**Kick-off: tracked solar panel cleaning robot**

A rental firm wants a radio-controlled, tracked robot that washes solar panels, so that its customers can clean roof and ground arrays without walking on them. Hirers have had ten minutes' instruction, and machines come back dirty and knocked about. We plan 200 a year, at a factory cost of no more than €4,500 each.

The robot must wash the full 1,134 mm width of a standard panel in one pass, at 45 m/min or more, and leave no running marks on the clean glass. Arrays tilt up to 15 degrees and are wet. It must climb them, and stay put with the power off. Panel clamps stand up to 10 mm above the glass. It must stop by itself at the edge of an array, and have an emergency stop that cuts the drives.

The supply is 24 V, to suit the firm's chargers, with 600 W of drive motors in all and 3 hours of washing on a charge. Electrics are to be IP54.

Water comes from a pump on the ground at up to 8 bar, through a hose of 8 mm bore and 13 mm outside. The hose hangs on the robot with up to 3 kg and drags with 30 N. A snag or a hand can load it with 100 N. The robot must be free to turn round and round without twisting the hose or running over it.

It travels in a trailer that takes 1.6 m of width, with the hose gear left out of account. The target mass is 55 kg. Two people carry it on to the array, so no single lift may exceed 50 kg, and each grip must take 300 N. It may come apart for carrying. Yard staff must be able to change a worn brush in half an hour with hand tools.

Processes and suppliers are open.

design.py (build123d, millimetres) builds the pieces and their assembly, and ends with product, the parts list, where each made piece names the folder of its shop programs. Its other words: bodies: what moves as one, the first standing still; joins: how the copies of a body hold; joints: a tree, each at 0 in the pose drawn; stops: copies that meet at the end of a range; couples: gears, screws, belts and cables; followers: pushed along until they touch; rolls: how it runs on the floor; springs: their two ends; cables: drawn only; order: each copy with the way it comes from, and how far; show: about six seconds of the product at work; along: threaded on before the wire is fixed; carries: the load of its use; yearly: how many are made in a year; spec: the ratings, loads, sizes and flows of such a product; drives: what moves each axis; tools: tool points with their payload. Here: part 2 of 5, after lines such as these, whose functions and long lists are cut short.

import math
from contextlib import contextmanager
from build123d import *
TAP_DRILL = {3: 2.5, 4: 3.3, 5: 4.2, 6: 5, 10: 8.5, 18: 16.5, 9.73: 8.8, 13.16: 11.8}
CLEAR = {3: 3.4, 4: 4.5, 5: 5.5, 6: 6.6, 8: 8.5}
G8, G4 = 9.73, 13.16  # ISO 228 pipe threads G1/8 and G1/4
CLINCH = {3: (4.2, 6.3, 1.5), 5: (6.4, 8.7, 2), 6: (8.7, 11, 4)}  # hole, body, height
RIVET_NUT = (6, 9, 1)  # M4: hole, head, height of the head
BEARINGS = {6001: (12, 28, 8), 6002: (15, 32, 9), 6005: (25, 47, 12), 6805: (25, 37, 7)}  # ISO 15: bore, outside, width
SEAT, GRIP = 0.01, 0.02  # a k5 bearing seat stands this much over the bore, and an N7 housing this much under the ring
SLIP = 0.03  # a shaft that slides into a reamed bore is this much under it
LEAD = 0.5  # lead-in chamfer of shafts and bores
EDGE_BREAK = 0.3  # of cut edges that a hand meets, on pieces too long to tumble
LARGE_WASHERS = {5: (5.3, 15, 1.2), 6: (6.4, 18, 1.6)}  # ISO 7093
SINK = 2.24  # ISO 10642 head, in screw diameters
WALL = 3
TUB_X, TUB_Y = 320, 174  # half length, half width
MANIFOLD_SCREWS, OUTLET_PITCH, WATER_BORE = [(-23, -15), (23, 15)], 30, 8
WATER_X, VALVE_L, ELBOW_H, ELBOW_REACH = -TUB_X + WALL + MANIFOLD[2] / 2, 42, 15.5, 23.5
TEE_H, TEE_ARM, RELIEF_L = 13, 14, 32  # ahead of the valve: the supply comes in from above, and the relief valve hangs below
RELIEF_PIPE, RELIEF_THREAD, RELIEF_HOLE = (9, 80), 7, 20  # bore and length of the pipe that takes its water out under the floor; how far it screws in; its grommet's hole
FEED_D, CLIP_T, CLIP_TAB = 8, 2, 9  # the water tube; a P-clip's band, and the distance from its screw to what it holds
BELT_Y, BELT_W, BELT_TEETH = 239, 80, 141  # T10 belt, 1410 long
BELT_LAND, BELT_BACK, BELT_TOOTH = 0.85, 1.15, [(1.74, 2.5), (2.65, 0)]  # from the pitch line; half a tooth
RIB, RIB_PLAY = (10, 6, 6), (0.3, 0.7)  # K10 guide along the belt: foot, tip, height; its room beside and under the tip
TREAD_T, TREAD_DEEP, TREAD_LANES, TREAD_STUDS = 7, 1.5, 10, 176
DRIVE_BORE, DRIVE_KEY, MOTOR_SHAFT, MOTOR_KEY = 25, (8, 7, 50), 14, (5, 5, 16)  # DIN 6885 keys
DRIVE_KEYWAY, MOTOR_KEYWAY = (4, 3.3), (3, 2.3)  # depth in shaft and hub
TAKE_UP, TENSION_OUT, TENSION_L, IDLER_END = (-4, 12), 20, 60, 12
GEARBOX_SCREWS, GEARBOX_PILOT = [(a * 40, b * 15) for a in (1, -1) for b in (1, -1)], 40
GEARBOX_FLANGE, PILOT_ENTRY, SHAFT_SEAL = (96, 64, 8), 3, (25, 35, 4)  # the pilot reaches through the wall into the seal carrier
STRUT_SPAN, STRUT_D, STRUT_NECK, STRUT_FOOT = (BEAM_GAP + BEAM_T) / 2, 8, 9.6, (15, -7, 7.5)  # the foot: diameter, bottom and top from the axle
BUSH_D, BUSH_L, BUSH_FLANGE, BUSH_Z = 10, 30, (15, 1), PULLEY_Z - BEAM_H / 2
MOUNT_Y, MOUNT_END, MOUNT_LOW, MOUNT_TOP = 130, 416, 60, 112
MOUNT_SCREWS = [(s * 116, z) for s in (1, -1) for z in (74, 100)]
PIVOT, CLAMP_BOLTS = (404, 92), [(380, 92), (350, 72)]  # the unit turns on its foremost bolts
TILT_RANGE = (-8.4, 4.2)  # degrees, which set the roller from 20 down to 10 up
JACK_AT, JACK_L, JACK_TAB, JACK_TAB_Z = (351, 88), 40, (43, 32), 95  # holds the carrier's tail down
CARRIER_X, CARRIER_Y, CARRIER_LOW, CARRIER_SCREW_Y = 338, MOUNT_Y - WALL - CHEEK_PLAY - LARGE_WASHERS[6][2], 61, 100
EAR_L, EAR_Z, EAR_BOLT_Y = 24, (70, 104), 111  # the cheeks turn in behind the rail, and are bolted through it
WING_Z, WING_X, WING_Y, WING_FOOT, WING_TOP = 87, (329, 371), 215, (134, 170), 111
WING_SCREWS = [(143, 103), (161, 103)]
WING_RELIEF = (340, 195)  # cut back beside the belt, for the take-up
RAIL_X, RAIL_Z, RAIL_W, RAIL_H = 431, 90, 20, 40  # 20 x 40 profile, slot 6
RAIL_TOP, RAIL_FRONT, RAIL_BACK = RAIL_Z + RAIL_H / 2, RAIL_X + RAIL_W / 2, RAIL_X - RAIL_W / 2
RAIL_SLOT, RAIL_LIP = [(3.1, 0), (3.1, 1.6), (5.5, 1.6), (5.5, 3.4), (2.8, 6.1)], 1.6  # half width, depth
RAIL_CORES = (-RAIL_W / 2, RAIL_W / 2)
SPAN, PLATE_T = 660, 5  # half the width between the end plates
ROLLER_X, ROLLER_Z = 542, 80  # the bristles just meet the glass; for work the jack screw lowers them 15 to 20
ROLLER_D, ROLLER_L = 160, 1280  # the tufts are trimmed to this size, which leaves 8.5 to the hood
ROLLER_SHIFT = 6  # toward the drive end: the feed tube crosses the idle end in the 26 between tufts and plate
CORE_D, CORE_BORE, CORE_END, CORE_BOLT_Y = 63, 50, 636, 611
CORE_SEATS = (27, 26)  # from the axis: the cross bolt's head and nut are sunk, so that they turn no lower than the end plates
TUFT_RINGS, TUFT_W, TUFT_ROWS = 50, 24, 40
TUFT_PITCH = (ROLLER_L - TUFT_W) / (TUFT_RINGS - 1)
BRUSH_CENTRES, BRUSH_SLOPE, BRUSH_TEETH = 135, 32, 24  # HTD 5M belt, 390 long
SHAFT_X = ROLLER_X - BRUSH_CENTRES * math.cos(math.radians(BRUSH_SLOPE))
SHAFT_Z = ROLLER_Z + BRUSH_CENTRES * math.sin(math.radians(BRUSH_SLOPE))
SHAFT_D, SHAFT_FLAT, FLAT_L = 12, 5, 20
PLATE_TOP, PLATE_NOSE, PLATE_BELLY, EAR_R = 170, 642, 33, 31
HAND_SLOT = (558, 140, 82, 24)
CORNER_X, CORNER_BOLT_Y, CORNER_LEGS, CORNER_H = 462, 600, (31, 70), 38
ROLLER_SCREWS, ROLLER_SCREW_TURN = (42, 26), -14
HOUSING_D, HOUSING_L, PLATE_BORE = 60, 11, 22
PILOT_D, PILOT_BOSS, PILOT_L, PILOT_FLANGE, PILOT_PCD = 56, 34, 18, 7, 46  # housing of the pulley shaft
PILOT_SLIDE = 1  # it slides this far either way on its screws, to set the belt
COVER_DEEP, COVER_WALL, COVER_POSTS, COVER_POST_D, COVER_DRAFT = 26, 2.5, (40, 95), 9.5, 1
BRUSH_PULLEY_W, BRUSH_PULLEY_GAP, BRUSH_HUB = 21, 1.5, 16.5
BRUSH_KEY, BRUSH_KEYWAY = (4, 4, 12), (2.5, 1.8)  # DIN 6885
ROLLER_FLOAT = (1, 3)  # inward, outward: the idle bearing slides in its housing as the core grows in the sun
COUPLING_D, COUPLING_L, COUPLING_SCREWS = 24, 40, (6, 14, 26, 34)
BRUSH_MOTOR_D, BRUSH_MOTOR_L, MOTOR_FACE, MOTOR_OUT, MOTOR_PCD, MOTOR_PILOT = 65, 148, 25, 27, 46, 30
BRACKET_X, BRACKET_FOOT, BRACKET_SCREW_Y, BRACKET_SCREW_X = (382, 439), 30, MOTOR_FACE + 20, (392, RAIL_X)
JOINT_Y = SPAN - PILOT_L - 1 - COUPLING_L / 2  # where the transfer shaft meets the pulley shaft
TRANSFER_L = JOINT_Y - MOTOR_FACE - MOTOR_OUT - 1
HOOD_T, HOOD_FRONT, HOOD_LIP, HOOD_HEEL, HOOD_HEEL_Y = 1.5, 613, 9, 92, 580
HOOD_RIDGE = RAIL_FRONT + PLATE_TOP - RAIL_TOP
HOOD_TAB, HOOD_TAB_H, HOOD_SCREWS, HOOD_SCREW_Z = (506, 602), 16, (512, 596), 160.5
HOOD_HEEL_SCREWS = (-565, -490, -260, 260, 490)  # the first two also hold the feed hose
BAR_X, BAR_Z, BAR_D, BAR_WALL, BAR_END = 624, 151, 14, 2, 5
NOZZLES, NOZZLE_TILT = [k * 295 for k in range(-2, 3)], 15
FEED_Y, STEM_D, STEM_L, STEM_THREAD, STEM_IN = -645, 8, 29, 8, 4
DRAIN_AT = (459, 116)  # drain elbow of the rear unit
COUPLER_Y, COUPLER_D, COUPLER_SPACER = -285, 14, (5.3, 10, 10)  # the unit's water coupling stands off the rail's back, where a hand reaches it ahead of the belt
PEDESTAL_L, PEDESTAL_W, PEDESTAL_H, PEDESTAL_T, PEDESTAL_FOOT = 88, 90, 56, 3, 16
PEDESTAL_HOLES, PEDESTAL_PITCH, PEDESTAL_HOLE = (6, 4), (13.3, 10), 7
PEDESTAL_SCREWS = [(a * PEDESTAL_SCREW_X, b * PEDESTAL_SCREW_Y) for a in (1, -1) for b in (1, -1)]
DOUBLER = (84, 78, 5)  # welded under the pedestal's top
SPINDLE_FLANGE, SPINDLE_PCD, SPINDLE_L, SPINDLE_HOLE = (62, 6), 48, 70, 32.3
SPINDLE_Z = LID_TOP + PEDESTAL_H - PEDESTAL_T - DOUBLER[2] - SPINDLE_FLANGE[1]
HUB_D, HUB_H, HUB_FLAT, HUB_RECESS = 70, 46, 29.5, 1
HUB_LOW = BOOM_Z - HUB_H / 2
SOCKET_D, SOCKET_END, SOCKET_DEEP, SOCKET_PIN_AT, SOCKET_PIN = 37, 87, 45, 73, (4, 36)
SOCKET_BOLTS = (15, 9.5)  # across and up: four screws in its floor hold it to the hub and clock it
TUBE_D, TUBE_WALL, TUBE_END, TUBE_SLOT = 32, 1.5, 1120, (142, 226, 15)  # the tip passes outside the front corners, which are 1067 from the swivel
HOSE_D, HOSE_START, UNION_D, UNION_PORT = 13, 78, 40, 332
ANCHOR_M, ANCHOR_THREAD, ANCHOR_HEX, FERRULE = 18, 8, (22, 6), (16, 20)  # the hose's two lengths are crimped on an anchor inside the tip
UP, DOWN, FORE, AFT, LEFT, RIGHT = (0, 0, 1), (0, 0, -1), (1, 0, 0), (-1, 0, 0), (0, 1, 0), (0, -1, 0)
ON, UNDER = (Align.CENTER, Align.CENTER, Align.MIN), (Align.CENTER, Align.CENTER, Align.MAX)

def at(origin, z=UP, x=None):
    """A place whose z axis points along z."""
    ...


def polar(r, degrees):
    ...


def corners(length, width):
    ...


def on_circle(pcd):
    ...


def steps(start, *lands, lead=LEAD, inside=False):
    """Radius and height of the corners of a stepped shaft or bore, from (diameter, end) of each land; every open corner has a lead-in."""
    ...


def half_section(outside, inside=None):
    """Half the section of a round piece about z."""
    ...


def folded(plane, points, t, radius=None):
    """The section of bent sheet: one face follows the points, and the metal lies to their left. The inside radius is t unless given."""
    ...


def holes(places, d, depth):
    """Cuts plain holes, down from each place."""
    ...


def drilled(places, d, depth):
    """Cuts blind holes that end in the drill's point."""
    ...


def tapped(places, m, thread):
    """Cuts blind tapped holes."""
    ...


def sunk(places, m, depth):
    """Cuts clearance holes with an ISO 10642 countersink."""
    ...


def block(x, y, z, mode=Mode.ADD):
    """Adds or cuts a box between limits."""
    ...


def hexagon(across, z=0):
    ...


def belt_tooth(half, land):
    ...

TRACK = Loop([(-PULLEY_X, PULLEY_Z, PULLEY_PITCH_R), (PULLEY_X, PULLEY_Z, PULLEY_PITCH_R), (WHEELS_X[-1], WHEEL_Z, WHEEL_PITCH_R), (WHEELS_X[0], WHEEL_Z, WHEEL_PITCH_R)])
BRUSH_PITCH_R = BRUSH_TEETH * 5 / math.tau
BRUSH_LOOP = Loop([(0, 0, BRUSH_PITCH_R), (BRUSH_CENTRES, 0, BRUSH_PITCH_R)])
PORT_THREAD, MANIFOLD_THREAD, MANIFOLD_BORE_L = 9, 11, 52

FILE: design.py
# ================================================================ brush mount
def make_mount():
    """Its back lies on the end wall at x = 0. A tab from its back holds the jack screw's nut."""
    reach, (low, high), (tab_l, tab_w) = MOUNT_END - TUB_X, TILT_RANGE, JACK_TAB
    pivot, root = (PIVOT[0] - TUB_X, PIVOT[1]), JACK_TAB_Z - 3 * WALL
    with BuildPart() as mount:
        extrude(folded(Plane.XY.offset(MOUNT_LOW), [(reach, MOUNT_Y), (0, MOUNT_Y), (0, -MOUNT_Y), (reach, -MOUNT_Y)], WALL), MOUNT_TOP - MOUNT_LOW, dir=UP)
        chamfer(mount.edges().filter_by(Axis.Y).group_by(Axis.X)[-1], 5)
        block((0, WALL), (JACK_AT[1] - tab_w / 2 - WALL, JACK_AT[1] + tab_w / 2 + WALL), (root, MOUNT_TOP), Mode.SUBTRACT)
        extrude(folded(Plane.XZ.offset(-JACK_AT[1]), [(tab_l, JACK_TAB_Z), (0, JACK_TAB_Z), (0, root)], WALL), tab_w / 2, both=True)
        holes([(JACK_AT[0] - TUB_X, JACK_AT[1], JACK_TAB_Z)], CLINCH[6][0], WALL)
        holes([at((WALL, y, z), FORE) for y, z in MOUNT_SCREWS], CLEAR[6], WALL)
        with BuildSketch(Plane.XZ):
            with Locations(pivot):
                Circle(3.1)
            for x, z in CLAMP_BOLTS:
                r, angle = math.dist((x, z), PIVOT), math.degrees(math.atan2(z - PIVOT[1], x - PIVOT[0]))
                play = math.degrees((CLEAR[6] - 6) / 2 / r)
                with BuildLine(mode=Mode.PRIVATE) as path:
                    CenterArc(pivot, r, angle + low + play, high - low - 2 * play)
                SlotArc(path.wire(), CLEAR[6])
        extrude(amount=MOUNT_Y, both=True, mode=Mode.SUBTRACT)
    return mount.part


CARRIER_SCREWS = [(0, s * CARRIER_SCREW_Y) for s in (1, -1)]
BRACKET_SCREWS = [(x - RAIL_X, BRACKET_SCREW_Y) for x in BRACKET_SCREW_X]


def make_carrier():
    """Lies on the rail, whose top middle is the origin; its ears lie on the rail's back."""
    low, tongue, back, end = CARRIER_LOW - RAIL_TOP, CARRIER_Y - 4 * WALL, -RAIL_W / 2, -RAIL_W / 2 - 3 * WALL
    with BuildPart() as carrier:
        extrude(folded(Plane.YZ.offset(CARRIER_X - RAIL_X), [(CARRIER_Y, low), (CARRIER_Y, WALL), (-CARRIER_Y, WALL), (-CARRIER_Y, low)], WALL), RAIL_X + end - CARRIER_X, dir=FORE)
        block((end, RAIL_W / 2 - 1), (-tongue, tongue), (0, WALL))
        for s in (1, -1):
            ear = [(back, s * (CARRIER_Y - EAR_L)), (back, s * CARRIER_Y), (end, s * CARRIER_Y)][::s]
            extrude(folded(Plane.XY.offset(EAR_Z[0] - RAIL_TOP), ear, WALL), EAR_Z[1] - EAR_Z[0], dir=UP)
            holes([at((back, s * EAR_BOLT_Y, RAIL_CORES[0] - RAIL_H / 2), FORE)], CLEAR[5], WALL)
            holes([at((x - RAIL_X, s * CARRIER_Y, z - RAIL_TOP), (0, s, 0)) for x, z in [PIVOT, *CLAMP_BOLTS]], CLINCH[6][0], WALL)
        holes([(x, y, WALL) for x, y in CARRIER_SCREWS + BRACKET_SCREWS[1:]], CLEAR[5], WALL)
        holes([(*BRACKET_SCREWS[0], WALL)], CLINCH[5][0], WALL)
        with BuildSketch():
            with Locations((JACK_AT[0] - 1 - RAIL_X, JACK_AT[1])):
                SlotCenterToCenter(6, CLEAR[6])
        extrude(amount=WALL, mode=Mode.SUBTRACT)
    return carrier.part


def make_motor_bracket():
    """Stands on the carrier, with the gearbox's face on y = 0 and the rail's middle at x = 0."""
    (back, front), x, z, r = [v - RAIL_X for v in BRACKET_X], SHAFT_X - RAIL_X, SHAFT_Z - RAIL_TOP - WALL, BRUSH_MOTOR_D / 2 - 2
    with BuildPart() as bracket:
        extrude(folded(Plane.YZ.offset(back), [(0, 4 * WALL), (0, 0), (BRACKET_FOOT, 0)], WALL), front - back, dir=FORE)
        with BuildSketch(Plane.XZ):
            with BuildLine():
                rim = CenterArc((x, z), r, -45, 205)
                Polyline(rim @ 1, (back, 5 * WALL), (back, 4 * WALL), (front, 4 * WALL), rim @ 0)
            make_face()
        extrude(amount=WALL, dir=LEFT)
        holes([at((x, 0, z), RIGHT)], MOTOR_PILOT + 0.3, WALL)
        holes([at((x + u, 0, z + v), RIGHT) for u, v in on_circle(MOTOR_PCD)], CLEAR[5], WALL)
        holes([(u, v - MOTOR_FACE, WALL) for u, v in BRACKET_SCREWS], CLEAR[5], WALL)
    return bracket.part


def make_left_wing():
    """Shields the gland of an edge sensor's lead, and the rearmost clamp bolt. Its foot lies on the end wall at x = 0."""
    (back, front), (relief, beside) = [x - TUB_X for x in WING_X], (WING_RELIEF[0] - TUB_X, WING_RELIEF[1])
    with BuildPart() as wing:
        extrude(folded(Plane.XZ.offset(-WING_FOOT[0]), [(0, WING_TOP - WING_Z), (0, 0), (front, 0)], WALL), WING_FOOT[1] - WING_FOOT[0], dir=LEFT)
        chamfer(wing.edges().filter_by(Axis.X).group_by(Axis.Z)[-1], 4)
        with BuildSketch():
            Polygon((back, WING_FOOT[1]), (front, WING_FOOT[1]), (front, WING_Y), (relief, WING_Y), (relief, beside), (back, beside - relief + back), align=None)
        extrude(amount=WALL)
        fillet(wing.edges().filter_by(Axis.Z).group_by(Axis.Y)[-1], 2)
        holes([at((WALL, y, z - WING_Z), FORE) for y, z in WING_SCREWS], CLEAR[5], WALL)
    return wing.part


def make_right_wing():
    with BuildPart() as wing:
        add(mirror(make_left_wing(), about=Plane.XZ, mode=Mode.PRIVATE))
    return wing.part


# ================================================================ brush unit
def rail_section():
    half = RAIL_W / 2
    slot = [(half - deep, -w) for w, deep in RAIL_SLOT] + [(half - deep, w) for w, deep in RAIL_SLOT[::-1]]
    with BuildSketch() as section:
        RectangleRounded(RAIL_W, RAIL_H, 1.5)
        for y in RAIL_CORES:
            with Locations((0, y)):
                Circle(TAP_DRILL[5] / 2, mode=Mode.SUBTRACT)
                for turn in (0, 180, math.copysign(90, y)):
                    Polygon(*slot, align=None, rotation=turn, mode=Mode.SUBTRACT)
        Polygon(*[(a * x, b * y) for a, b in ((1, 1), (-1, 1), (-1, -1), (1, -1)) for x, y in [(8.2, 2.7), (5.9, 2.7), (2.6, 6)][:: a * b]], align=None, mode=Mode.SUBTRACT)
    return section.sketch


RAIL_THREAD = 14
RAIL_BOLTS = [at((RAIL_W / 2, y, s * z), FORE) for y, z in ((0, CORNER_BOLT_Y), (RAIL_CORES[0], EAR_BOLT_Y)) for s in (1, -1)]


def make_brush_rail():
    with BuildPart() as rail:
        extrude(rail_section(), SPAN, both=True)
        holes([at((0, y, s * SPAN), (0, 0, s)) for y in RAIL_CORES for s in (1, -1)], 5, RAIL_THREAD)
        holes(RAIL_BOLTS, CLEAR[5], RAIL_W)
    return rail.part


def on_plate(x, z):
    """An end plate has its origin on the roller's axis, and its y up."""
    return x - ROLLER_X, z - ROLLER_Z


def turned(point, degrees):
    return polar(math.hypot(*point), math.degrees(math.atan2(point[1], point[0])) + degrees)


SHAFT_AT = on_plate(SHAFT_X, SHAFT_Z)
HOUSING_SCREWS = [turned(p, ROLLER_SCREW_TURN) for p in corners(*ROLLER_SCREWS)]
RAIL_SCREWS = [on_plate(RAIL_X, RAIL_Z + z) for z in RAIL_CORES]
CORNER_SCREWS = [on_plate(CORNER_X, RAIL_Z + z) for z in RAIL_CORES]
PLATE_SCREWS = HOUSING_SCREWS + RAIL_SCREWS + CORNER_SCREWS
TAB_SCREWS = [on_plate(x, HOOD_SCREW_Z) for x in HOOD_SCREWS]
PILOT_SCREWS = [(SHAFT_AT[0] + x, SHAFT_AT[1] + y) for x, y in (turned(p, -BRUSH_SLOPE) for p in on_circle(PILOT_PCD))]
COVER_SCREWS = [polar(BRUSH_CENTRES - along, 180 - BRUSH_SLOPE) for along in COVER_POSTS]


def plate_outline():
    with BuildSketch() as plate:
        with BuildLine():
            belly = CenterArc((0, 0), PLATE_BELLY, 250, 45)
            back = Polyline(belly @ 0, on_plate(CORNER_X + 4, 61), on_plate(RAIL_BACK, RAIL_TOP - RAIL_H), on_plate(RAIL_BACK, RAIL_TOP), on_plate(RAIL_FRONT, RAIL_TOP), on_plate(HOOD_RIDGE, PLATE_TOP), on_plate(PLATE_NOSE - 8, PLATE_TOP))
            nose = TangentArc(back @ 1, on_plate(PLATE_NOSE, PLATE_TOP - 8), tangent=(1, 0))
            ThreePointArc(nose @ 1, on_plate(618, 90), belly @ 1)
        make_face()
        with Locations(on_plate(*HAND_SLOT[:2])):
            SlotOverall(*HAND_SLOT[2:], mode=Mode.SUBTRACT)
        Circle(PLATE_BORE / 2, mode=Mode.SUBTRACT)
        with Locations(on_plate(BAR_X, BAR_Z)):
            Circle(CLEAR[8] / 2, mode=Mode.SUBTRACT)
    return plate.sketch


def make_idle_plate():
    with BuildPart() as plate:
        extrude(plate_outline(), PLATE_T, dir=UP)
        sunk([(x, y, PLATE_T) for x, y in PLATE_SCREWS], 5, PLATE_T)
        holes([(x, y, PLATE_T) for x, y in TAB_SCREWS], CLEAR[3], PLATE_T)
    return plate.part


def make_drain_plate():
    """The rear unit's idle plate, with a hole for the drain elbow."""
    with BuildPart() as plate:
        add(make_idle_plate())
        holes([(*on_plate(*DRAIN_AT), PLATE_T)], 10, PLATE_T)
    return plate.part


def make_drive_plate():
    """Its outer face lies on z = 0."""
    with BuildPart() as plate:
        extrude(plate_outline(), PLATE_T, dir=UP)
        with BuildSketch():
            with Locations(polar(BRUSH_CENTRES - 25, 180 - BRUSH_SLOPE)):
                SlotCenterToCenter(50, 2 * EAR_R, rotation=-BRUSH_SLOPE)
            Polygon(on_plate(RAIL_BACK, RAIL_TOP), on_plate(RAIL_FRONT + 10, RAIL_TOP), (SHAFT_AT[0] + 20, SHAFT_AT[1]), on_plate(RAIL_BACK, SHAFT_Z), align=None)
        extrude(amount=PLATE_T, dir=UP)
        sunk([at((x, y, 0), DOWN) for x, y in PLATE_SCREWS], 5, PLATE_T)
        for points, d in ((TAB_SCREWS, CLEAR[3]), (COVER_SCREWS + PILOT_SCREWS, 4), ([SHAFT_AT], PLATE_BORE)):
            holes([(x, y, PLATE_T) for x, y in points], d, PLATE_T)
    return plate.part


def make_corner_bracket():
    """Its heel lies in the corner between the rail (x = 0) and the end plate (y = 0)."""
    with BuildPart() as bracket:
        extrude(folded(Plane.XY, [(0, CORNER_LEGS[1]), (0, 0), (CORNER_LEGS[0], 0)], WALL), CORNER_H / 2, both=True)
        holes([at((CORNER_X - RAIL_FRONT, WALL, z), LEFT) for z in RAIL_CORES] + [at((WALL, SPAN - CORNER_BOLT_Y, 0), FORE)], CLINCH[5][0], WALL)
    return bracket.part


def make_hood(brushed=True):
    """Its top lies on z = 0, with the ridge at x = 0."""
    heel, foot, front = RAIL_FRONT - HOOD_RIDGE, RAIL_TOP - PLATE_TOP, HOOD_FRONT - HOOD_RIDGE
    tab, half = [x - HOOD_RIDGE for x in HOOD_TAB], SPAN - 0.5
    with BuildPart() as hood:
        extrude(folded(Plane.XZ, [(front, -HOOD_LIP), (front, 0), (0, 0), (heel, foot), (heel, HOOD_HEEL - PLATE_TOP)], HOOD_T), half, both=True)
        for s in (1, -1):
            block((tab[0] - 2, tab[1] + 2), (s * (SPAN - 3 * HOOD_T), s * SPAN), (-HOOD_T, 0), Mode.SUBTRACT)
            with Locations(Pos(heel, s * (HOOD_HEEL_Y + SPAN), foot) * Rot(0, -45, 0) * Pos(2, 0, 0)):
                Box(30, 2 * SPAN, 40, align=(Align.MAX, Align.CENTER, Align.CENTER), mode=Mode.SUBTRACT)
        extrude(folded(Plane.YZ.offset(tab[0]), [(SPAN, -HOOD_TAB_H), (SPAN, 0), (-SPAN, 0), (-SPAN, -HOOD_TAB_H)], HOOD_T), tab[1] - tab[0], dir=FORE)
        holes([at((x - HOOD_RIDGE, s * SPAN, HOOD_SCREW_Z - PLATE_TOP), (0, s, 0)) for x in HOOD_SCREWS for s in (1, -1)], CLINCH[3][0], HOOD_T)
        holes([at((heel, y, RAIL_Z + RAIL_CORES[1] - PLATE_TOP), AFT) for y in HOOD_HEEL_SCREWS], CLEAR[5], HOOD_T)
        if brushed:  # the lower edges of the front lip, and the ends of heel and slope
            lip = hood.edges().filter_by(Axis.Y).filter_by_position(Axis.X, front - 2 * HOOD_T, front + 1).group_by(Axis.Z)[0]
            ends = hood.edges().filter_by(lambda e: abs(e.center().Y) > HOOD_HEEL_Y - 1 and e.center().X < 0 and e.length > 2 * HOOD_T)
            chamfer(lip + ends, EDGE_BREAK)
    return hood.part


# The bearing housings have the face that lies on the end plate at z = 0.
HOUSING_SHAPE = steps(-HOUSING_L, (HOUSING_D, 0))
HOUSING_BORE = steps(-HOUSING_L, (24, -BEARINGS[6002][2]), (BEARINGS[6002][1] - GRIP, 0), inside=True)
IDLE_HOUSING_L = HOUSING_L + sum(ROLLER_FLOAT)
IDLE_HOUSING_SHAPE = steps(-IDLE_HOUSING_L, (HOUSING_D, 0))
IDLE_HOUSING_BORE = steps(-IDLE_HOUSING_L, (24, -BEARINGS[6002][2] - sum(ROLLER_FLOAT)), (BEARINGS[6002][1] + GRIP, 0), inside=True)
PILOT_SHAPE = steps(-PILOT_L, (PILOT_BOSS, -PILOT_FLANGE), (PILOT_D, 0))
PILOT_BORE = steps(-PILOT_L, (22, -2 * BEARINGS[6001][2]), (BEARINGS[6001][1] - GRIP, 0), inside=True)


def make_roller_housing():
    with BuildPart() as housing:
        revolve(half_section(HOUSING_SHAPE, HOUSING_BORE), Axis.Z)
        holes(corners(*ROLLER_SCREWS), 5, HOUSING_L)
    return housing.part


def make_idle_housing():
    with BuildPart() as housing:
        revolve(half_section(IDLE_HOUSING_SHAPE, IDLE_HOUSING_BORE), Axis.Z)
        holes(corners(*ROLLER_SCREWS), 5, IDLE_HOUSING_L)
    return housing.part

def make_shaft_housing():
    """Its slots lie along the belt; their screws are reached from inboard, with the belt on."""
    with BuildPart() as housing:
        revolve(half_section(PILOT_SHAPE, PILOT_BORE), Axis.Z)
        with BuildSketch():
            with Locations(*on_circle(PILOT_PCD)):
                SlotCenterToCenter(2 * PILOT_SLIDE, CLEAR[4])
        extrude(amount=-PILOT_FLANGE, mode=Mode.SUBTRACT)
    return housing.part


# The roller's ends and the pulley shaft have z = 0 on the end plate's inner face, and z pointing outward.
# A worn roller is changed from the idle end: that plate comes off with the floating bearing's housing, and the roller slides off the drive stub once its cross bolt is out.
STUB_D, PLUG_L, PLUG_RIM, CROSS_HOLE = 20, 50, 4, 6.2
PLUG_END, CROSS_BOLT = CORE_END - SPAN, CORE_BOLT_Y - SPAN
IDLE_BOLT, DRIVE_BOLT = CROSS_BOLT - ROLLER_SHIFT, CROSS_BOLT + ROLLER_SHIFT
PULLEY_SEAT = PLATE_T + BRUSH_PULLEY_GAP
PULLEY_END, END_THREAD = PULLEY_SEAT + BRUSH_HUB - 0.3, 10  # an end screw clamps the pulley to its shoulder
PLUG_SHAPE = steps(PLUG_END - PLUG_L, (CORE_BORE - 0.1, PLUG_END), (HOUSING_D, PLUG_END + PLUG_RIM), lead=1)
PLUG_BORE = steps(PLUG_END - PLUG_L, (STUB_D, PLUG_END + PLUG_RIM), inside=True)
IDLE_STUB_SHAPE = steps(PLUG_END - PLUG_L - ROLLER_SHIFT, (STUB_D - SLIP, -BEARINGS[6002][2] - ROLLER_FLOAT[1]), (15 + SEAT, PLATE_T - ROLLER_FLOAT[1]))
DRIVE_STUB_SHAPE = steps(PLUG_END - PLUG_L + ROLLER_SHIFT, (STUB_D - SLIP, -BEARINGS[6002][2]), (15 + SEAT, PULLEY_SEAT), (SHAFT_D - SLIP, PULLEY_END))
PULLEY_SHAFT_SHAPE = steps(JOINT_Y - SPAN, (SHAFT_D - SLIP, -2 * BEARINGS[6001][2]), (SHAFT_D + SEAT, 0), (15, PULLEY_SEAT), (SHAFT_D - SLIP, PULLEY_END))
KEY_AT, KEY_FLOOR = (PULLEY_SEAT + PULLEY_END) / 2, SHAFT_D / 2 - BRUSH_KEYWAY[0]
COUPLING_FLAT = (JOINT_Y - SPAN, JOINT_Y - SPAN + FLAT_L)


def flat(z):
    """Cuts the flat that the set screws bear on; it faces +x."""
    block((SHAFT_FLAT, SHAFT_D), (-SHAFT_D, SHAFT_D), z, Mode.SUBTRACT)


def keyseat():
    """The seat of a brush pulley's key, which faces +x."""
    with BuildSketch(Plane.YZ.offset(KEY_FLOOR)) as seat:
        with Locations((0, KEY_AT)):
            SlotOverall(BRUSH_KEY[2], BRUSH_KEY[0], rotation=90)
    return seat.sketch


def make_core_plug():
    with BuildPart() as plug:
        revolve(half_section(PLUG_SHAPE, PLUG_BORE), Axis.Z)
        holes([at((CORE_D / 2, 0, CROSS_BOLT), FORE)], CROSS_HOLE, CORE_D)
    return plug.part


def make_idle_stub():
    with BuildPart() as stub:
        revolve(half_section(IDLE_STUB_SHAPE), Axis.Z)
        holes([at((STUB_D / 2, 0, IDLE_BOLT), FORE)], CROSS_HOLE, STUB_D)
    return stub.part


def make_drive_stub():
    with BuildPart() as stub:
        revolve(half_section(DRIVE_STUB_SHAPE), Axis.Z)
        holes([at((STUB_D / 2, 0, DRIVE_BOLT), FORE)], CROSS_HOLE, STUB_D)
        extrude(keyseat(), BRUSH_KEY[1], mode=Mode.SUBTRACT)
        tapped([(0, 0, PULLEY_END)], 5, END_THREAD)
    return stub.part


def make_pulley_shaft():
    with BuildPart() as shaft:
        revolve(half_section(PULLEY_SHAFT_SHAPE), Axis.Z)
        extrude(keyseat(), BRUSH_KEY[1], mode=Mode.SUBTRACT)
        tapped([(0, 0, PULLEY_END)], 5, END_THREAD)
        flat(COUPLING_FLAT)
    return shaft.part


TRANSFER_FLATS = [(0, FLAT_L), (TRANSFER_L - FLAT_L, TRANSFER_L)]


def make_transfer_shaft():
    """Ground h9 bar."""
    with BuildPart() as shaft:
        revolve(half_section(steps(0, (SHAFT_D, TRANSFER_L), lead=0)), Axis.Z)
        for z in TRANSFER_FLATS:
            flat(z)
    return shaft.part


COUPLING_SHAPE, COUPLING_BORE = steps(0, (COUPLING_D, COUPLING_L)), steps(0, (SHAFT_D, COUPLING_L), inside=True)


def make_coupling():
    with BuildPart() as coupling:
        revolve(half_section(COUPLING_SHAPE, COUPLING_BORE), Axis.Z)
        holes([at((COUPLING_D / 2, 0, z), FORE) for z in COUPLING_SCREWS], 5, COUPLING_D / 2)
    return coupling.part


def cover_outline(inset):
    with BuildSketch() as outline:
        with Locations((BRUSH_CENTRES / 2, 0)):
            SlotCenterToCenter(BRUSH_CENTRES, 2 * (EAR_R - inset))
    return outline.sketch


def cover_room():
    """The hollow of the belt cover, round its two screw posts."""
    deep = COVER_DEEP - COVER_WALL
    with BuildPart() as room:
        extrude(cover_outline(COVER_WALL), deep, taper=COVER_DRAFT)
        with Locations(*[(x, 0) for x in COVER_POSTS]):
            Cone(COVER_POST_D / 2, COVER_POST_D / 2 + deep * math.tan(math.radians(COVER_DRAFT)), deep, align=ON, mode=Mode.SUBTRACT)
        fillet(room.edges().group_by(Axis.Z)[-1], 0.8)
    return room.part


def make_belt_cover():
    """Its rim lies on z = 0, from the pulley shaft at the origin along +x."""
    with BuildPart() as cover:
        extrude(cover_outline(0), COVER_DEEP, taper=COVER_DRAFT)
        fillet(cover.edges().group_by(Axis.Z)[-1], 2)
        add(cover_room(), mode=Mode.SUBTRACT)
        with Locations(*[(x, 0) for x in COVER_POSTS]):
            Cone(CLEAR[4] / 2, CLEAR[4] / 2 + 0.25, COVER_DEEP, align=ON, mode=Mode.SUBTRACT)
        holes([(x, 0, COVER_DEEP) for x in COVER_POSTS], 8.2, 1)
    return cover.part


BAR_HALF = SPAN - BAR_END
BAR_BRANCHES = [(y, NOZZLE_TILT) for y in (*NOZZLES, FEED_Y)]


def branch(y, tilt, out):
    """A place on the spray bar, which lies along y, looking down and forward by tilt."""
    x, z = polar(1, tilt - 90)
    return at((x * out, y, z * out), (x, 0, z), LEFT)


def make_spray_bar():
    with BuildPart() as bar:
        with BuildSketch(Plane.XZ):
            Circle(BAR_D / 2)
            Circle(BAR_D / 2 - BAR_WALL, mode=Mode.SUBTRACT)
        extrude(amount=BAR_HALF, both=True)
        holes([branch(y, tilt, BAR_D / 2) for y, tilt in BAR_BRANCHES], STEM_D, BAR_D / 2)
    return bar.part


BAR_STUD, BAR_RELIEF = 17, (6, 3)
BAR_END_SHAPE = steps(-2 * BAR_END, (BAR_D - 2 * BAR_WALL - 0.1, -BAR_END), (BAR_D, 0), (BAR_RELIEF[0], BAR_RELIEF[1]), (8, BAR_STUD), lead=0.4)
STEM_SHAPE = steps(0, (STEM_D - 0.05, STEM_L - STEM_THREAD), (G8, STEM_L), lead=0.4)
STEM_BORE = steps(0, (4, STEM_L), lead=0)


def make_bar_end():
    """Welded into the tube; its M8 stud passes through the end plate."""
    with BuildPart() as end:
        revolve(half_section(BAR_END_SHAPE), Axis.Z)
    return end.part


def make_nozzle_stem():
    with BuildPart() as stem:
        revolve(half_section(STEM_SHAPE, STEM_BORE), Axis.Z)
    return stem.part


# ================================================================ boom
def make_pedestal():
    half, foot = PEDESTAL_W / 2, PEDESTAL_W / 2 + PEDESTAL_FOOT
    outline = [(foot, PEDESTAL_T), (half, PEDESTAL_T), (half, PEDESTAL_H), (-half, PEDESTAL_H), (-half, PEDESTAL_T), (-foot, PEDESTAL_T)]
    with BuildPart() as pedestal:
        extrude(folded(Plane.YZ, outline, PEDESTAL_T), PEDESTAL_L / 2, both=True)
        with BuildSketch(Plane.XZ):
            with Locations((0, PEDESTAL_H / 2)), GridLocations(*PEDESTAL_PITCH, *PEDESTAL_HOLES):
                Circle(PEDESTAL_HOLE / 2)
        extrude(amount=half, both=True, mode=Mode.SUBTRACT)
        holes([(x, y, PEDESTAL_T) for x, y in PEDESTAL_SCREWS], CLEAR[5], PEDESTAL_T)
        holes([(0, 0, PEDESTAL_H)], SPINDLE_HOLE, PEDESTAL_T)
        holes([(x, y, PEDESTAL_H) for x, y in on_circle(SPINDLE_PCD)], CLEAR[5], PEDESTAL_T)
    return pedestal.part


def make_pedestal_doubler():
    """Welded along both bends of the pedestal, it takes the boom's moment into the sides."""
    with BuildPart() as doubler:
        with BuildSketch():
            RectangleRounded(*DOUBLER[:2], 3)
        extrude(amount=-DOUBLER[2])
        holes([(0, 0)], SPINDLE_HOLE, DOUBLER[2])
        holes(on_circle(SPINDLE_PCD), 5, DOUBLER[2])
    return doubler.part


SWIVEL_BEARINGS = (HUB_LOW + HUB_RECESS, HUB_LOW + HUB_H - HUB_RECESS - BEARINGS[6005][2])
CIRCLIP_Z, CIRCLIP_GROOVE = SWIVEL_BEARINGS[1] + BEARINGS[6005][2] - SPINDLE_Z, (23.9, 1.3)  # DIN 471, 25 x 1.2
SPINDLE_SHAPE = steps(0, SPINDLE_FLANGE, (32, SWIVEL_BEARINGS[0] - SPINDLE_Z), (25 + SEAT, CIRCLIP_Z), (CIRCLIP_GROOVE[0], CIRCLIP_Z + CIRCLIP_GROOVE[1]), (25 + SEAT, SPINDLE_L))


def make_spindle():
    """Carries the boom's bearings; the water runs down its middle."""
    with BuildPart() as spindle:
        revolve(half_section(SPINDLE_SHAPE), Axis.Z)
        holes([(0, 0, SPINDLE_L)], WATER_BORE, SPINDLE_L)
        tapped([at((0, 0, SPINDLE_L)), at((0, 0, 0), DOWN)], G4, PORT_THREAD + 1)
        holes([(x, y, SPINDLE_FLANGE[1]) for x, y in on_circle(SPINDLE_PCD)], CLEAR[5], SPINDLE_FLANGE[1])
    return spindle.part


HUB_SEAT, HUB_SHOULDER, HUB_HOLE = BEARINGS[6005][1] - GRIP, HUB_H / 2 - HUB_RECESS - BEARINGS[6005][2], 28
HUB_RELIEF = (41, 1)  # the shoulder meets only the outer ring
HUB_SHAPE = steps(-HUB_H / 2, (HUB_D, HUB_H / 2), lead=1)
HUB_BORE = steps(
    -HUB_H / 2, (60, HUB_RECESS - HUB_H / 2), (HUB_SEAT, -HUB_SHOULDER), (HUB_RELIEF[0], HUB_RELIEF[1] - HUB_SHOULDER), (HUB_HOLE, HUB_SHOULDER - HUB_RELIEF[1]),
    (HUB_RELIEF[0], HUB_SHOULDER), (HUB_SEAT, HUB_H / 2 - HUB_RECESS), (60, HUB_H / 2), lead=0.4, inside=True,
)
HUB_TAPS, HUB_THREAD = [at((HUB_FLAT, y, z), FORE) for y, z in corners(*SOCKET_BOLTS)], 20


def make_hub():
    with BuildPart() as hub:
        revolve(half_section(HUB_SHAPE, HUB_BORE), Axis.Z)
        holes([at((HUB_D / 2, 0, 0), FORE)], SOCKET_D + 0.1, HUB_D / 2 - HUB_FLAT)
        holes(HUB_TAPS, 5, HUB_THREAD)
    return hub.part


SOCKET_L = SOCKET_END - HUB_FLAT
SOCKET_FLOOR = SOCKET_L - SOCKET_DEEP
SOCKET_SHAPE, SOCKET_BORE = steps(0, (SOCKET_D, SOCKET_L)), steps(0, (0, SOCKET_FLOOR), (TUBE_D + 0.25, SOCKET_L), inside=True)


def make_boom_socket():
    with BuildPart() as socket:
        revolve(half_section(SOCKET_SHAPE, SOCKET_BORE), Axis.Z)
        holes([at((SOCKET_D / 2, 0, SOCKET_PIN_AT - HUB_FLAT), FORE)], SOCKET_PIN[0], SOCKET_D)
        holes([(x, y, SOCKET_FLOOR) for x, y in corners(*SOCKET_BOLTS)], CLEAR[5], SOCKET_FLOOR)
    return socket.part


TUBE_START, CAP_SCREW = SOCKET_END - SOCKET_DEEP, 8
TUBE_CAP_HOLE = at((TUBE_END - CAP_SCREW, 0, -TUBE_D / 2), DOWN)


def make_boom_tube():
    """Lies along x, measured from the swivel's axis."""
    first, last, width = TUBE_SLOT
    with BuildPart() as tube:
        with BuildSketch(Plane.YZ.offset(TUBE_START)):
            Circle(TUBE_D / 2)
            Circle(TUBE_D / 2 - TUBE_WALL, mode=Mode.SUBTRACT)
        extrude(amount=TUBE_END - TUBE_START)
        with BuildSketch():
            with Locations(((first + last) / 2, 0)):
                SlotOverall(last - first, width)
        extrude(amount=TUBE_D, mode=Mode.SUBTRACT)
        holes([at((SOCKET_PIN_AT, TUBE_D / 2, 0), LEFT)], SOCKET_PIN[0] + 0.2, TUBE_D)
        holes([TUBE_CAP_HOLE], CLEAR[4], 2 * TUBE_WALL)
    return tube.part


CAP_T, CAP_L, CAP_SPIGOT = 4, 44, TUBE_D - 2 * TUBE_WALL - 0.3
CAP_THREAD, CAP_POCKET = ANCHOR_THREAD + 3, ANCHOR_THREAD + FERRULE[1] + 2
CAP_HOLE = at((0, -CAP_SPIGOT / 2, -CAP_SCREW), RIGHT)
CAP_SHAPE = steps(-CAP_L, (CAP_SPIGOT, 0), (TUBE_D + 1, CAP_T))
CAP_BORE = steps(-CAP_L, (HOSE_D, CAP_T), lead=1.5, inside=True)


def make_boom_cap():
    """The hose's anchor screws into its inner end, so that the supply hose pulls on the tube and the hub's bearings, and not on the rotary union."""
    mouth = at((0, 0, -CAP_L), DOWN)
    with BuildPart() as cap:
        revolve(half_section(CAP_SHAPE, CAP_BORE), Axis.Z)
        drilled([mouth], TAP_DRILL[ANCHOR_M], CAP_POCKET)
        holes([mouth], ANCHOR_M, CAP_THREAD)
        holes([CAP_HOLE], 4, CAP_SPIGOT / 2)
    return cap.part

# ================================================================ bought parts, drawn to their outer sizes
def round_part(outside, inside=None):
    with BuildPart() as part:
        revolve(half_section(outside, inside), Axis.Z)
    return part.part


def ring(bore, outside, width, z=0):
    return round_part(steps(z, (outside, z + width), lead=0), steps(z, (bore, z + width), lead=0))


def make_screw(kind, m, length):
    """ISO 4762 cap, ISO 7380 button, ISO 10642 countersunk or ISO 4026 set screw."""
    r, (cap, button) = m / 2, {3: (5.5, 5.7), 4: (7, 7.6), 5: (8.5, 9.5), 6: (10, 10.5)}[m]
    head = {
        "Cap": [(r, 0), (cap / 2, 0), (cap / 2, 0.9 * m), (cap / 2 - 0.1 * m, m)],
        "Button": [(r, 0), (button / 2, 0), (button / 2, 0.08 * m), (button * 0.42, 0.3 * m), (0.42 * m, 0.55 * m)],
        "Countersunk": [(r, r - SINK * r), (SINK * r, 0)],
        "Set": [(r, 0)],
    }[kind]
    key = {"Cap": 0.8, "Set": 0.5}.get(kind, 0.6) * m
    with BuildPart() as screw:
        revolve(half_section([(0.76 * r, -length), (r, 0.12 * m - length), *head]), Axis.Z)
        extrude(hexagon(key, head[-1][1]), -0.35 * m, mode=Mode.SUBTRACT)
    return screw.part


def make_tension_bolt():
    """ISO 4017, threaded up to its head."""
    with BuildPart() as bolt:
        revolve(half_section(steps(-TENSION_L, (5, 0))), Axis.Z)
        extrude(hexagon(8), 3.5)
    return bolt.part


def make_nut(m, across, high, collar=0):
    with BuildPart() as nut:
        extrude(hexagon(across), high)
        if collar:
            Cylinder(0.47 * across, high + collar, align=ON)
        holes([(0, 0, high + collar)], m, high + collar)
    return nut.part


def make_spring_pin(d, length):
    """ISO 8752, as it sits in its hole; the slot faces +x."""
    with BuildPart() as pin:
        revolve(half_section(steps(0, (d, length), lead=0.3), steps(0, (0.6 * d, length), lead=0)), Axis.Z)
        block((0, d), (-0.2, 0.2), (0, length), Mode.SUBTRACT)
    return pin.part


def make_dowel(d, length):
    """ISO 2338."""
    return round_part(steps(0, (d, length)))


def make_clinch_nut(m):
    hole, body, high = CLINCH[m]
    return round_part(steps(-0.9, (hole, 0), (body, high), lead=0), steps(-0.9, (m, high), lead=0))


RIVET_THREAD = (-4, -11)


def make_rivet_nut():
    """Closed at its end, so that no water passes the screw; the lid's skirt bears on its head."""
    hole, head, high = RIVET_NUT
    with BuildPart() as nut:
        revolve(half_section(steps(RIVET_THREAD[1] - 2, (hole, 0), (head, high), lead=0)), Axis.Z)
        holes([(0, 0, high)], 4.7, high - RIVET_THREAD[0])
        holes([(0, 0, high)], 4, high - RIVET_THREAD[1])
    return nut.part


def make_hammer_nut():
    with BuildPart() as nut:
        with BuildSketch(Plane.YZ):
            Polygon((-4, -3.1), (4, -3.1), (5, -2.1), (5, 0), (2.9, 0), (2.9, 1.3), (-2.9, 1.3), (-2.9, 0), (-5, 0), (-5, -2.1), align=None)
        extrude(amount=2.9, both=True)
        holes([(0, 0, 1.3)], 5, 4.4)
    return nut.part


def make_bearing_ring(size, outer):
    bore, outside, width = BEARINGS[size]
    split_at = bore + 0.32 * (outside - bore)
    if outer:
        return round_part(steps(0, (outside, width), lead=0.3), steps(0, (split_at + 0.6, width), lead=0))
    return round_part(steps(0, (split_at, width), lead=0), steps(0, (bore, width), lead=0.3, inside=True))


def make_key(width, high, length):
    """Form A; it stands on x = 0 and lies along z."""
    with BuildPart() as key:
        with BuildSketch(Plane.YZ):
            SlotOverall(length, width, rotation=90)
        extrude(amount=high)
    return key.part


def make_shaft_seal():
    return round_part(steps(0, SHAFT_SEAL[1:], lead=0.3), [(13.6, 0), (13.6, 1.4), (12.5, 2.4), (12.5, 2.8), (13.6, 3.3), (16, 1.4), (16, SHAFT_SEAL[2])])


def make_guide_bush():
    """As it sits in its bore; the flange lies under z = 0."""
    flange, thick = BUSH_FLANGE
    return round_part(steps(-thick, (flange, 0), (BUSH_D, BUSH_L - thick), lead=0), steps(-thick, (STRUT_D + 0.05, BUSH_L - thick), lead=0))


def make_thumb_screw():
    """DIN 464 M6 x 16."""
    with BuildPart() as screw:
        revolve(half_section(steps(-16, (6, 0), (12, 10), (24, 15))), Axis.Z)
        with PolarLocations(12.2, 24), Locations((0, 0, 10)):
            Cylinder(0.7, 5, align=ON, mode=Mode.SUBTRACT)
    return screw.part


def make_circlip():
    with BuildPart() as clip:
        add(ring(CIRCLIP_GROOVE[0], 30, 1.2))
        block((0, 16), (-1.5, 1.5), (0, 2), Mode.SUBTRACT)
    return clip.part


def make_grommet(hole, bore, panel, lip):
    return round_part(steps(-panel - 2, (hole + 2 * lip, -panel), (hole, 0), (hole + 2 * lip, 2), lead=0), steps(-panel - 2, (bore, 2), inside=True))


def make_track_belt():
    """A V-guide runs along the middle of its teeth."""
    foot, tip, high = RIB
    with BuildPart() as guide:
        extrude(TRACK.smooth(0), foot / 2, both=True)
        loft([TRACK.smooth(-BELT_LAND - deep, z / 2) for z, deep in ((-foot, 0), (-tip, high), (tip, high), (foot, 0))], ruled=True, mode=Mode.SUBTRACT)
    with BuildPart() as belt:
        extrude(TRACK.smooth(BELT_BACK), BELT_W / 2, both=True)
        extrude(TRACK.toothed(BELT_TEETH, belt_tooth(BELT_TOOTH, BELT_LAND)), BELT_W, both=True, mode=Mode.SUBTRACT)
        add(guide.part)
    return belt.part


def make_track_tread():
    """Rough-top rubber, vulcanised on to the belt: staggered lanes of studs."""
    top, pitch, lane = BELT_BACK + TREAD_T, TRACK.length / TREAD_STUDS, BELT_W / TREAD_LANES
    stud = [(-pitch / 2, top - TREAD_DEEP + 0.3), (-pitch / 4, top - 0.06), (pitch / 4, top - 0.06)]
    with BuildPart() as tread:
        extrude(TRACK.smooth(top - TREAD_DEEP), BELT_W / 2, both=True)
        for shift in (0, 1):
            studs = extrude(TRACK.toothed(TREAD_STUDS, stud, shift / 2), lane / 2 - 0.6, both=True, mode=Mode.PRIVATE)
            with Locations(*[(0, 0, (k + 0.5) * lane - BELT_W / 2) for k in range(shift, TREAD_LANES, 2)]):
                add(studs)
        extrude(TRACK.smooth(BELT_BACK), BELT_W, both=True, mode=Mode.SUBTRACT)
    return tread.part


MOTOR_KEY_AT, MOTOR_NOSE, MOTOR_LEAD, BRAKE_LEAD = 17, WALL + PILOT_ENTRY, -100, -132


def output_journal(play):
    """The part of a gearbox's output that lies inside its case."""
    return steps(-16 - play, (24 + 2 * play, -10 + play), (17 + 2 * play, 0), lead=0)


def make_track_motor():
    """Planetary gearbox, brushless motor with Hall sensors, and holding brake. +y is up."""
    with BuildPart() as motor:
        revolve(half_section(steps(-146, (56, -117), (70, -60), (58, -58), (62, -GEARBOX_FLANGE[2]), (GEARBOX_PILOT - SLIP, MOTOR_NOSE), lead=LEAD)), Axis.Z)
        with BuildSketch():
            RectangleRounded(*GEARBOX_FLANGE[:2], 6)
        extrude(amount=-GEARBOX_FLANGE[2])
        holes(GEARBOX_SCREWS, CLEAR[5], GEARBOX_FLANGE[2])
        with Locations(at((0, 0, MOTOR_LEAD), (*polar(1, 90), 0)), at((0, 0, BRAKE_LEAD), (*polar(1, 90), 0))):
            Cylinder(6, 40, align=ON)
        revolve(half_section(output_journal(0.05)), Axis.Z, mode=Mode.SUBTRACT)
        holes([(0, 0, MOTOR_NOSE)], 17.1, MOTOR_NOSE)
    return motor.part


def make_track_motor_output():
    with BuildPart() as shaft:
        revolve(half_section(output_journal(0) + steps(0, (17, MOTOR_NOSE), (MOTOR_SHAFT - SLIP, 27))[2:]), Axis.Z)
        with Locations((MOTOR_SHAFT / 2 - MOTOR_KEYWAY[0], 0, MOTOR_KEY_AT)):
            add(make_key(*MOTOR_KEY), mode=Mode.SUBTRACT)
    return shaft.part


BRUSH_LEAD = (-24, -18, 30)  # the gland's mouth, from the point on the motor's axis that lies MOTOR_FACE behind its face


def make_brush_motor():
    """Its lead leaves upward, on the cabinet's side; -y is up."""
    d = BRUSH_MOTOR_D
    with BuildPart() as motor:
        revolve(half_section(steps(-BRUSH_MOTOR_L, (d - 4, -BRUSH_MOTOR_L + 8), (d, -70), (d - 3, -68), (d, 0), (MOTOR_PILOT, 2), lead=1)), Axis.Z)
        with Locations(at((BRUSH_LEAD[0], 0, BRUSH_LEAD[1] - MOTOR_FACE), RIGHT)):
            Cylinder(7, BRUSH_LEAD[2], align=ON)
        holes([at((*polar(d / 2, -a), z), (*polar(1, -a), 0), UP) for a in range(20, 100, 15) for z in (-114, -106, -98)], 4, 1.5)
        holes(on_circle(MOTOR_PCD), 5, 10)
        revolve(half_section(output_journal(0.05)), Axis.Z, mode=Mode.SUBTRACT)
        holes([(0, 0, 2)], 17.1, 2)
    return motor.part


def make_brush_motor_output():
    with BuildPart() as shaft:
        revolve(half_section(output_journal(0) + steps(0, (17, 2), (SHAFT_D, MOTOR_OUT))[2:]), Axis.Z)
        flat((MOTOR_OUT - FLAT_L + 1, MOTOR_OUT))
    return shaft.part


BRUSH_TOOTH, BRUSH_LAND, BRUSH_BELT_W = [(0.7, 2.05), (1.35, 1.3), (1.5, 0)], 0.5, 15  # HTD 5M


def make_brush_belt():
    with BuildPart() as belt:
        extrude(BRUSH_LOOP.smooth(1.2), BRUSH_BELT_W / 2, both=True)
        extrude(BRUSH_LOOP.toothed(round(BRUSH_LOOP.length / 5), belt_tooth(BRUSH_TOOTH, BRUSH_LAND)), BRUSH_BELT_W, both=True, mode=Mode.SUBTRACT)
    return belt.part


def make_brush_pulley():
    r = BRUSH_PITCH_R - 0.57
    with BuildPart() as pulley:
        revolve(half_section(steps(0, (42, 2), (2 * r, BRUSH_PULLEY_W - 2), (42, BRUSH_PULLEY_W), lead=0), steps(0, (SHAFT_D, BRUSH_PULLEY_W), inside=True)), Axis.Z)
        with BuildSketch(Plane.XY.offset(2)):
            with PolarLocations(r, BRUSH_TEETH):
                Polygon((-2.2, -0.8), (-1.3, -1.45), (0.2, -1.7), (0.2, 1.7), (-1.3, 1.45), (-2.2, 0.8), align=None)
        extrude(amount=BRUSH_PULLEY_W - 4, mode=Mode.SUBTRACT)
        block((0, SHAFT_D / 2 + BRUSH_KEYWAY[1]), (-BRUSH_KEY[0] / 2, BRUSH_KEY[0] / 2), (0, BRUSH_PULLEY_W), Mode.SUBTRACT)
        holes([(0, 0, BRUSH_PULLEY_W)], LARGE_WASHERS[5][1] + 2, BRUSH_PULLEY_W - BRUSH_HUB)
    return pulley.part


def make_roller():
    """Staggered rings of nylon tufts in a plastic core."""
    tip, root, pitch = ROLLER_D / 2, CORE_D / 2 + 4, 360 / TUFT_ROWS
    with BuildSketch() as star:
        Polygon(*[polar(r, (k + f) * pitch) for k in range(TUFT_ROWS) for r, f in ((root, -0.5), (tip, -0.27), (tip, 0.27))], align=None)
        Circle(CORE_D / 2 - 0.5, mode=Mode.SUBTRACT)
    tufts = extrude(star.sketch, TUFT_W / 2, both=True)
    with BuildPart() as roller:
        add(ring(CORE_BORE, CORE_D, 2 * CORE_END, -CORE_END))
        with Locations(*[Pos(0, 0, (k - (TUFT_RINGS - 1) / 2) * TUFT_PITCH) * Rot(0, 0, k % 2 * pitch / 2) for k in range(TUFT_RINGS)]):
            add(tufts)
        for a, seat in zip((1, -1), CORE_SEATS):  # pockets that take a 10 mm socket
            seats = [at((a * tip, 0, s * CORE_BOLT_Y), (a, 0, 0)) for s in (1, -1)]
            with Locations(*seats):
                Box(16, 16, tip - seat, align=UNDER, mode=Mode.SUBTRACT)
            holes(seats, CLEAR[6], tip)
    return roller.part


TIP_D, TIP_FLANGE, TIP_END, TIP_FLATS = 6.4, (8.4, STEM_THREAD + 2), 22, 19


def make_nozzle():
    """The fan spreads along x, as its slot and flats lie. It is turned along the bar, and then clamped by its cap."""
    with BuildPart() as tip:
        revolve(half_section(steps(STEM_THREAD, TIP_FLANGE, (TIP_D, TIP_END), lead=0)), Axis.Z)
        holes([at((0, 0, STEM_THREAD), DOWN)], 3.4, TIP_FLATS - STEM_THREAD)
        holes([(0, 0, TIP_END)], 1.2, 4)
        block((-TIP_D, TIP_D), (-0.4, 0.4), (TIP_END - 1.2, TIP_END), Mode.SUBTRACT)
        for s in (1, -1):
            block((-TIP_D, TIP_D), (s * 2.5, s * TIP_D), (TIP_FLATS, TIP_END), Mode.SUBTRACT)
    return tip.part


def make_nozzle_cap():
    with BuildPart() as cap:
        extrude(hexagon(13), 11)
        revolve(half_section([(6, 11), (4.75, TIP_FLATS - 1.5), (4.25, TIP_FLATS - 1)]), Axis.Z)
        holes([at((0, 0, 0), DOWN)], G8, TIP_FLANGE[1])
        holes([(0, 0, TIP_END)], TIP_D + 0.2, TIP_END)
    return cap.part


FEED_H, BARB_L, SLEEVE_L = 14, 17, 9


def barb(place):
    """Adds a hose tail that ends BARB_L along z, with the sleeve that is crimped on to the hose."""
    with Locations(place):
        Cylinder(3, BARB_L, align=ON)
        add(round_part([(4.5, BARB_L - SLEEVE_L), (4.5, BARB_L)], [(2.5, BARB_L - SLEEVE_L), (2.5, BARB_L - SLEEVE_L + 1), (4, BARB_L - SLEEVE_L + 1), (4, BARB_L)]))


def make_feed_elbow():
    with BuildPart() as elbow:
        extrude(hexagon(12), 10)
        Cylinder(4.5, FEED_H + 4, align=ON)
        barb(at((0, 0, FEED_H), FORE))
        holes([at((0, 0, 0), DOWN)], G8, STEM_THREAD)
        holes([at((0, 0, 0), DOWN)], 4, FEED_H + 2)
        holes([at((BARB_L, 0, FEED_H), FORE)], 4, BARB_L)
    return elbow.part


def make_drain_tee():
    with BuildPart() as tee:
        revolve(half_section(steps(0, (13, 14))), Axis.Z)
        barb(Pos(0, 0, 26 - BARB_L))
        barb(at((0, 0, 10), FORE))
        holes([at((0, 0, 0), DOWN)], G8, 7)
        holes([(0, 0, 26)], 4, 26)
        holes([at((BARB_L, 0, 10), FORE)], 4, BARB_L)
    return tee.part


def make_drain_elbow():
    with BuildPart() as elbow:
        revolve(half_section(steps(-11, (G8, 0), (13, 48), lead=1)), Axis.Z)
        extrude(hexagon(14), 6)
        extrude(hexagon(15, 20), 9)
        with Locations(at((0, 0, 40), FORE)):
            Cylinder(5.5, 14, align=ON)
            with Locations((0, 0, 14)):
                Cylinder(7, 9, align=ON)
    return elbow.part


def make_push_in_elbow():
    with BuildPart() as elbow:
        revolve(half_section(steps(-7, (G4, 0), (15, ELBOW_H + 7.5))), Axis.Z)
        extrude(hexagon(16), 5.5)
        with Locations(at((0, 0, ELBOW_H), FORE)):
            Cylinder(7, ELBOW_REACH, align=ON)
        holes([at((0, 0, -7), DOWN)], 5.6, ELBOW_H + 9)
        holes([at((ELBOW_REACH, 0, ELBOW_H), FORE)], 8, 18.5)
        holes([at((ELBOW_REACH, 0, ELBOW_H), FORE)], 5.6, ELBOW_REACH)
    return elbow.part


PUSH_IN_L, BULKHEAD_DROP, BULKHEAD_RISE = 21, 13, 24


def make_push_in_fitting():
    with BuildPart() as fitting:
        revolve(half_section(steps(-7, (G4, 0), (14, PUSH_IN_L))), Axis.Z)
        extrude(hexagon(16), 5.5)
        holes([(0, 0, PUSH_IN_L)], 8, 18.5)
        holes([(0, 0, PUSH_IN_L)], 6, PUSH_IN_L + 7)
    return fitting.part


def make_bulkhead_elbow():
    with BuildPart() as elbow:
        revolve(half_section(steps(-BULKHEAD_RISE, (14, 0), (15, BULKHEAD_DROP + 7.5))), Axis.Z)
        extrude(hexagon(17), 4)
        with Locations(at((0, 0, BULKHEAD_DROP), FORE)):
            Cylinder(7, ELBOW_REACH, align=ON)
        holes([at((0, 0, -BULKHEAD_RISE), DOWN)], 8, BULKHEAD_RISE + BULKHEAD_DROP + 4)
        holes([at((ELBOW_REACH, 0, BULKHEAD_DROP), FORE)], 8, ELBOW_REACH)
    return elbow.part


def make_valve():
    """Its outlet screws into the manifold; the coil stands toward +x."""
    with BuildPart() as valve:
        block((14, 52), (-15, 15), (5, VALVE_L - 5))
        fillet(valve.edges().filter_by(Axis.X), 4)
        block((-12, 14), (-12, 12), (0, VALVE_L))
        revolve(half_section(steps(-8, (G4, 0))), Axis.Z)
        holes([(0, 0, VALVE_L)], G4, PORT_THREAD)
        holes([(0, 0, VALVE_L)], 6, VALVE_L + 8)
    return valve.part


def make_inlet_tee():
    """Its branch screws into the valve, and its run lies along x."""
    ends = [at((s * TEE_ARM, 0, TEE_H), (s, 0, 0)) for s in (1, -1)]
    with BuildPart() as tee:
        revolve(half_section(steps(-7, (G4, 0), (16, TEE_H))), Axis.Z)
        with Locations(ends[0]):
            Cylinder(9, 2 * TEE_ARM, align=UNDER)
        holes(ends, G4, PORT_THREAD)
        holes(ends[:1], WATER_BORE, 2 * TEE_ARM)
        holes([at((0, 0, -7), DOWN)], 6, TEE_H + 7)
    return tee.part

def make_relief_valve():
    """Shut, as it stands at the working pressure; it blows off through the G1/4 port in its end."""
    with BuildPart() as valve:
        revolve(half_section(steps(-7, (G4, 0), (16, RELIEF_L))), Axis.Z)
        extrude(hexagon(17), 8)
        holes([at((0, 0, -7), DOWN), at((0, 0, RELIEF_L))], 6, 12)
        holes([(0, 0, RELIEF_L)], G4, PORT_THREAD)
    return valve.part


def make_relief_pipe():
    """Wider inside than the valve's seat, and open at its lower end, so that it runs dry."""
    bore, length = RELIEF_PIPE
    return round_part(steps(0, (G4, length)), steps(0, (bore, length), lead=0))


def make_gauge():
    with BuildPart() as gauge:
        revolve(half_section(steps(-8, (G8, 0), (13, 8), (39, 34))), Axis.Z)
        extrude(hexagon(14), 8)
        holes([(0, 0, 34)], 33, 1)  # the bezel's lip holds the dial
        holes([(0, 0, 33)], 35, 1)
    return gauge.part


def make_gauge_dial():
    with BuildPart() as dial:
        Cylinder(17.5, 1, align=ON)
        with PolarLocations(14.5, 9, -45, 270, endpoint=True), Locations((0, 0, 1)):
            Box(4, 0.6, 0.6, mode=Mode.SUBTRACT)
        with Locations(Rot(0, 0, 225) * Pos(5, 0, 1)):
            Box(18, 1.2, 0.6, align=ON)
    return dial.part


def make_hose_clip(d):
    reach, drop = d / 2 + CLIP_TAB, d / 2 + CLIP_T
    with BuildPart() as clip:
        with BuildSketch(Plane.YZ):
            with Locations((reach, drop)):
                Circle(drop)
            with Locations((-5, 0)):
                Rectangle(reach + 4, CLIP_T, align=Align.MIN)
            with Locations((reach, drop)):
                Circle(d / 2, mode=Mode.SUBTRACT)
        extrude(amount=5, both=True)
        holes([(0, 0, CLIP_T)], CLEAR[5], CLIP_T)
    return clip.part


COUPLER_ENDS, COUPLER_FACE, COUPLER_NOSE, COUPLER_BORE, COUPLER_GRIP = (-16, 62), 11, (7.9, 25), 5, 16  # along the coupling, from the middle of its clip


def make_water_plug():
    """The brush unit's half of the quick coupling; its tube is pushed in from -z."""
    with BuildPart() as plug:
        revolve(half_section(steps(COUPLER_ENDS[0], (COUPLER_D, COUPLER_FACE - 1), COUPLER_NOSE)), Axis.Z)
        extrude(hexagon(15, 5), COUPLER_FACE - 5)
        holes([(0, 0, COUPLER_NOSE[1])], COUPLER_BORE, COUPLER_NOSE[1] - COUPLER_ENDS[0])
        holes([at((0, 0, COUPLER_ENDS[0]), DOWN)], FEED_D, COUPLER_GRIP)
    return plug.part


def make_water_socket():
    """It hangs on the cabinet's tube, and shuts that when its sleeve is drawn back and it comes off the plug."""
    with BuildPart() as socket:
        revolve(half_section(steps(COUPLER_FACE, (17, 30), (COUPLER_D, COUPLER_ENDS[1]))), Axis.Z)
        extrude(hexagon(15, 36), 8)
        holes([at((0, 0, COUPLER_FACE), DOWN)], COUPLER_NOSE[0], COUPLER_NOSE[1] - COUPLER_FACE)
        holes([(0, 0, COUPLER_ENDS[1])], COUPLER_BORE, COUPLER_ENDS[1] - COUPLER_FACE)
        holes([(0, 0, COUPLER_ENDS[1])], FEED_D, COUPLER_GRIP)
    return socket.part


UNION_Z = SPINDLE_Z + SPINDLE_L
UNION_FLAT = 18.5


def union_journal(play):
    return steps(3, (14 + 2 * play, 5 - play), (17 + 2 * play, 7 + play), (14 + 2 * play, 8), lead=0)


def make_union_stem():
    """Tightened with a 6 mm key, from below through the spindle."""
    with BuildPart() as stem:
        revolve(half_section(steps(-9, (G4, 3), lead=0) + union_journal(0)), Axis.Z)
        extrude(hexagon(17), 3)
        holes([(0, 0, 8)], 6, 17)
        extrude(hexagon(6.05, -9), 6, mode=Mode.SUBTRACT)
    return stem.part


def make_union_body():
    port = at((UNION_D / 2, 0, UNION_PORT - UNION_Z), FORE)
    with BuildPart() as body:
        revolve(half_section(steps(-2, (UNION_D, 22), lead=1)), Axis.Z)
        holes([at((0, 0, -2), DOWN)], 27, 5.3)
        revolve(half_section(union_journal(0.03)), Axis.Z, mode=Mode.SUBTRACT)
        holes([(0, 0, 16)], 8, 9)
        for d, depth in ((19, UNION_D / 2 - UNION_FLAT), (G4, UNION_D / 2 - UNION_FLAT + 8), (7, UNION_D / 2)):
            holes([port], d, depth)
    return body.part
